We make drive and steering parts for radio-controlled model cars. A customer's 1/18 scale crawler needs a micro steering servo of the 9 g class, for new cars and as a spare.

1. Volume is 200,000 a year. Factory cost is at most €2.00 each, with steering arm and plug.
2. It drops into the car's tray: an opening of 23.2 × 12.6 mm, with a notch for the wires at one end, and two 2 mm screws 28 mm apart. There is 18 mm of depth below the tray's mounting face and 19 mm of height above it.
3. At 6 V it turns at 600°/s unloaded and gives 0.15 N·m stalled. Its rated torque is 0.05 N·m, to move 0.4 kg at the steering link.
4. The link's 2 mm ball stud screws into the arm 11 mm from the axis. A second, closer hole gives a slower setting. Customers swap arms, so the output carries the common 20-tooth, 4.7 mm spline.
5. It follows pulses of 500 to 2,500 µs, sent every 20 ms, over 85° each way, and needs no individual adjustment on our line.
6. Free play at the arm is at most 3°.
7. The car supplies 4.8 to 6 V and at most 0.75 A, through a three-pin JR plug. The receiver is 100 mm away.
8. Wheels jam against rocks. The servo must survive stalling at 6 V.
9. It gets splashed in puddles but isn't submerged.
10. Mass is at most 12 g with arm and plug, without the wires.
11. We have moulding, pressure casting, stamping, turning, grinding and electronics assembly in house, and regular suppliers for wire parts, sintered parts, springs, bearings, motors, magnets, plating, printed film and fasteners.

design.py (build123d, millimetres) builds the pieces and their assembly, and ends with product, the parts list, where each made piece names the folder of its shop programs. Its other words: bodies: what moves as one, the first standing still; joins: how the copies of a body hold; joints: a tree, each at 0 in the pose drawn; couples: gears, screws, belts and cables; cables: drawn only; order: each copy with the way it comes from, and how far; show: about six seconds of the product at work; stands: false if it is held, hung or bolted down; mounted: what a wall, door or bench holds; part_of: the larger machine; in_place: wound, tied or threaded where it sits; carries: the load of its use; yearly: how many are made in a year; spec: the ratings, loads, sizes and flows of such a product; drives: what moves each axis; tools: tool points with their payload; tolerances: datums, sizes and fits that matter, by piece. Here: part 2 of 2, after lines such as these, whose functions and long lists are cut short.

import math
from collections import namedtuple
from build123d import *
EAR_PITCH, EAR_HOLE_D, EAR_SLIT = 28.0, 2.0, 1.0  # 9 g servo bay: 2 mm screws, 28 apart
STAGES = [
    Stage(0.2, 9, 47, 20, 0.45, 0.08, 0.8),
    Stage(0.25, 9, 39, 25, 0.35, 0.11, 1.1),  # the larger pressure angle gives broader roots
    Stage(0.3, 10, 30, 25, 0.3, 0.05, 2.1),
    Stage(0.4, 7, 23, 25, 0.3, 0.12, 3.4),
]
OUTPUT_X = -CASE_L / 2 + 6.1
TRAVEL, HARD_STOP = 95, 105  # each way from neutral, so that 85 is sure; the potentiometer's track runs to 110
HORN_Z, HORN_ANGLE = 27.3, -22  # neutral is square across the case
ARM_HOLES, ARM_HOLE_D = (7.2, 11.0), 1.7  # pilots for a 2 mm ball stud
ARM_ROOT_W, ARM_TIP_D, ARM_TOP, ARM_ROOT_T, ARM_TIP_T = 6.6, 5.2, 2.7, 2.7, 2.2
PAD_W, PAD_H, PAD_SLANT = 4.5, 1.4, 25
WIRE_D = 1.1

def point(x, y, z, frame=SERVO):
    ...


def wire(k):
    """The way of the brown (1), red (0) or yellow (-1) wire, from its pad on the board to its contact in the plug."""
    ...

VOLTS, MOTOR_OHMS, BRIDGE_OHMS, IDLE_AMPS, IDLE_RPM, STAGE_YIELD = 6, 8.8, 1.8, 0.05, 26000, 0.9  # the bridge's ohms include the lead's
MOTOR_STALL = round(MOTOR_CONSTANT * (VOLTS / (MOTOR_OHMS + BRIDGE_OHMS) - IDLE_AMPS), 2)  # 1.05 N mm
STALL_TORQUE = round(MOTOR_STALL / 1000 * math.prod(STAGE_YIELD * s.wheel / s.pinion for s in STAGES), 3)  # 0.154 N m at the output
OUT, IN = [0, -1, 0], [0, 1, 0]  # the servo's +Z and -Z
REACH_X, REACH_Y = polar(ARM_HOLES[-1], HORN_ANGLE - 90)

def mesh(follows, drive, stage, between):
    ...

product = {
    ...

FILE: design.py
    "couples": [
        mesh("top gear", "output", STAGES[3], ["Top gear-1", "Output gear-1"]),
        mesh("centre gear", "top gear", STAGES[2], ["Centre gear-1", "Top gear-1"]),
        mesh("bottom gear", "centre gear", STAGES[1], ["Bottom gear-1", "Centre gear-1"]),
        mesh("armature", "bottom gear", STAGES[0], ["Pinion-1", "Bottom gear-1"]),
    ],
    # Stalled at 6 V the motor takes 0.57 A. With the gears' drag it takes 0.1 A and runs at 23000 rpm, just over 600 degrees a second. At 4.8 V: 0.12 N m and 470.
    # Teeth and bearings together leave about 2 degrees of play at the output; where the load takes that play up, every mesh keeps a contact ratio over 1.
    # Flats key the potentiometer to the stop lug. The 10 degrees to each stop cover its track (4.4), the controller's 1% clock (2.4) and the flats (2.3), so nothing is trimmed.
    # The horn has no overload coupling: the teeth bear the motor's stall, but not a hand that forces the powered servo.
    "drives": [{"joint": "output", "by": ["Motor can-1", "Motor armature-1"], "rated": 0.05, "peak": STALL_TORQUE, "speed": 600, "brake": False}],
    "tools": [{"on": "Horn-1", "at": point(OUTPUT_X + REACH_X, REACH_Y, HORN_Z + ARM_TOP + PAD_H), "payload_kg": 0.4}],
    # Rails: 4.8 to 6 V, rated 0.75 A (0.57 at stall), from the receiver by the red (plus) and brown (ground) wires, 28 AWG; 3.3 V, 5 mA, from U3 on the board.
    # Motor: the H-bridge U1 (0.85 A, 1.5 A peak) drives it through its two tabs, which are soldered into the board.
    # Potentiometer: across 3.3 V by its outer legs, its wiper to the converter of the controller U2; all three are soldered into the board.
    # Command: pulses of 500 to 2500 us each 20 ms by the yellow wire to U2. There is no brake and no stop button: without pulses U1 lets the motor coast.
    # Limits in U2: after 3 s of stall it cuts the motor to 0.22 A until the output moves, and it reverses only below 200 degrees a second.
    "cables": [{"d": WIRE_D, "finish": finish, "through": wire(k)} for k, finish in ((1, "#5a3c34 plastic"), (0, "#c8372f plastic"), (-1, "#e0a526 plastic"))],
    "order": [
        {"put": ["Middle case-1"]},
        {"put": ["Gear pin-1"], "from": OUT, "travel": 5},
        {"put": ["Sensor shaft-1"], "from": OUT, "travel": 6},
        {"put": ["Bottom gear-1"], "from": OUT, "travel": 12},
        {"put": ["Centre gear-1"], "from": OUT, "travel": 12},
        {"put": ["Top gear-1"], "from": OUT, "travel": 10},
        {"put": ["Output gear-1"], "from": OUT, "travel": 8},  # pressed on while an anvil in the empty case backs the shaft's lower end and holds its flat
        {"put": ["Top case-1"], "from": OUT, "travel": 16},
        {"put": ["Potentiometer-1", "Potentiometer rotor-1"], "from": IN, "travel": 14},  # a flat ram on its body pushes it home, with rotor and output at neutral
        {"group": "motor", "steps": [
            {"put": ["Motor can-1", "Motor cap-1", "Motor armature-1"]},
            {"put": ["Pinion-1"], "from": OUT, "travel": 4},
        ]},
        {"put": ["@motor"], "from": IN, "travel": 15},
        # The board comes with the lead on it, drops over legs and tabs, and is soldered and lacquered from below; the order leaves these steps out
        {"put": ["Board-1"], "from": IN, "travel": 4},
        {"put": ["Lead seal-1"], "in_place": "poured"},
        {"put": ["Bottom cover-1"], "from": IN, "travel": 8},
        {"put": [f"Case screw-{k}" for k in (1, 2, 3, 4)], "from": IN, "travel": 20},
        {"put": ["Label-1"], "from": OUT, "travel": 10},
        {"put": ["Horn-1"], "from": OUT, "travel": 5},
        {"put": ["Horn screw-1"], "from": OUT, "travel": 9},
        {"put": ["Plug-1", "Contact-1", "Contact-2", "Contact-3"], "from": [-1, 0, 0], "travel": 10},
        # Every servo then runs from end to end at 6 V; one slower than 600 degrees a second is put aside
    ],
    "show": [
        {"move": {"output": -HORN_ANGLE}, "seconds": 0.6},
        {"move": {"output": 40 - HORN_ANGLE}, "seconds": 0.7},
        {"move": {"output": -40 - HORN_ANGLE}, "seconds": 1.0},
        {"move": {"output": TRAVEL - HORN_ANGLE}, "seconds": 1.3},
        {"move": {"output": -TRAVEL - HORN_ANGLE}, "seconds": 1.6},
        {"move": {"output": 0}, "seconds": 0.8},
    ],
    "carries": [{"on": ["Horn-1"], "newtons": round(1000 * STALL_TORQUE / ARM_HOLES[-1], 1), "way": [1, 0, 0]}],  # the steering link at stall
    "stands": False,
    "mounted": ["Top case-1"],
    "part_of": "1/18 scale radio-controlled crawler",
    "spec": {
        "grams": 10,
        "volts": VOLTS,
        "watts": 4.5,  # the rail's rating
        "mates": [["Top case-1", f"holes {EAR_PITCH:g}"]],
        "loads": [{"joint": "output", "newton_metres": STALL_TORQUE}],
        "work": [{"drive": "armature", "by": "motor", "out": "output", "travel": 2 * TRAVEL, "newtons": 1000 * STALL_TORQUE, "rated": MOTOR_STALL}],
    },
}
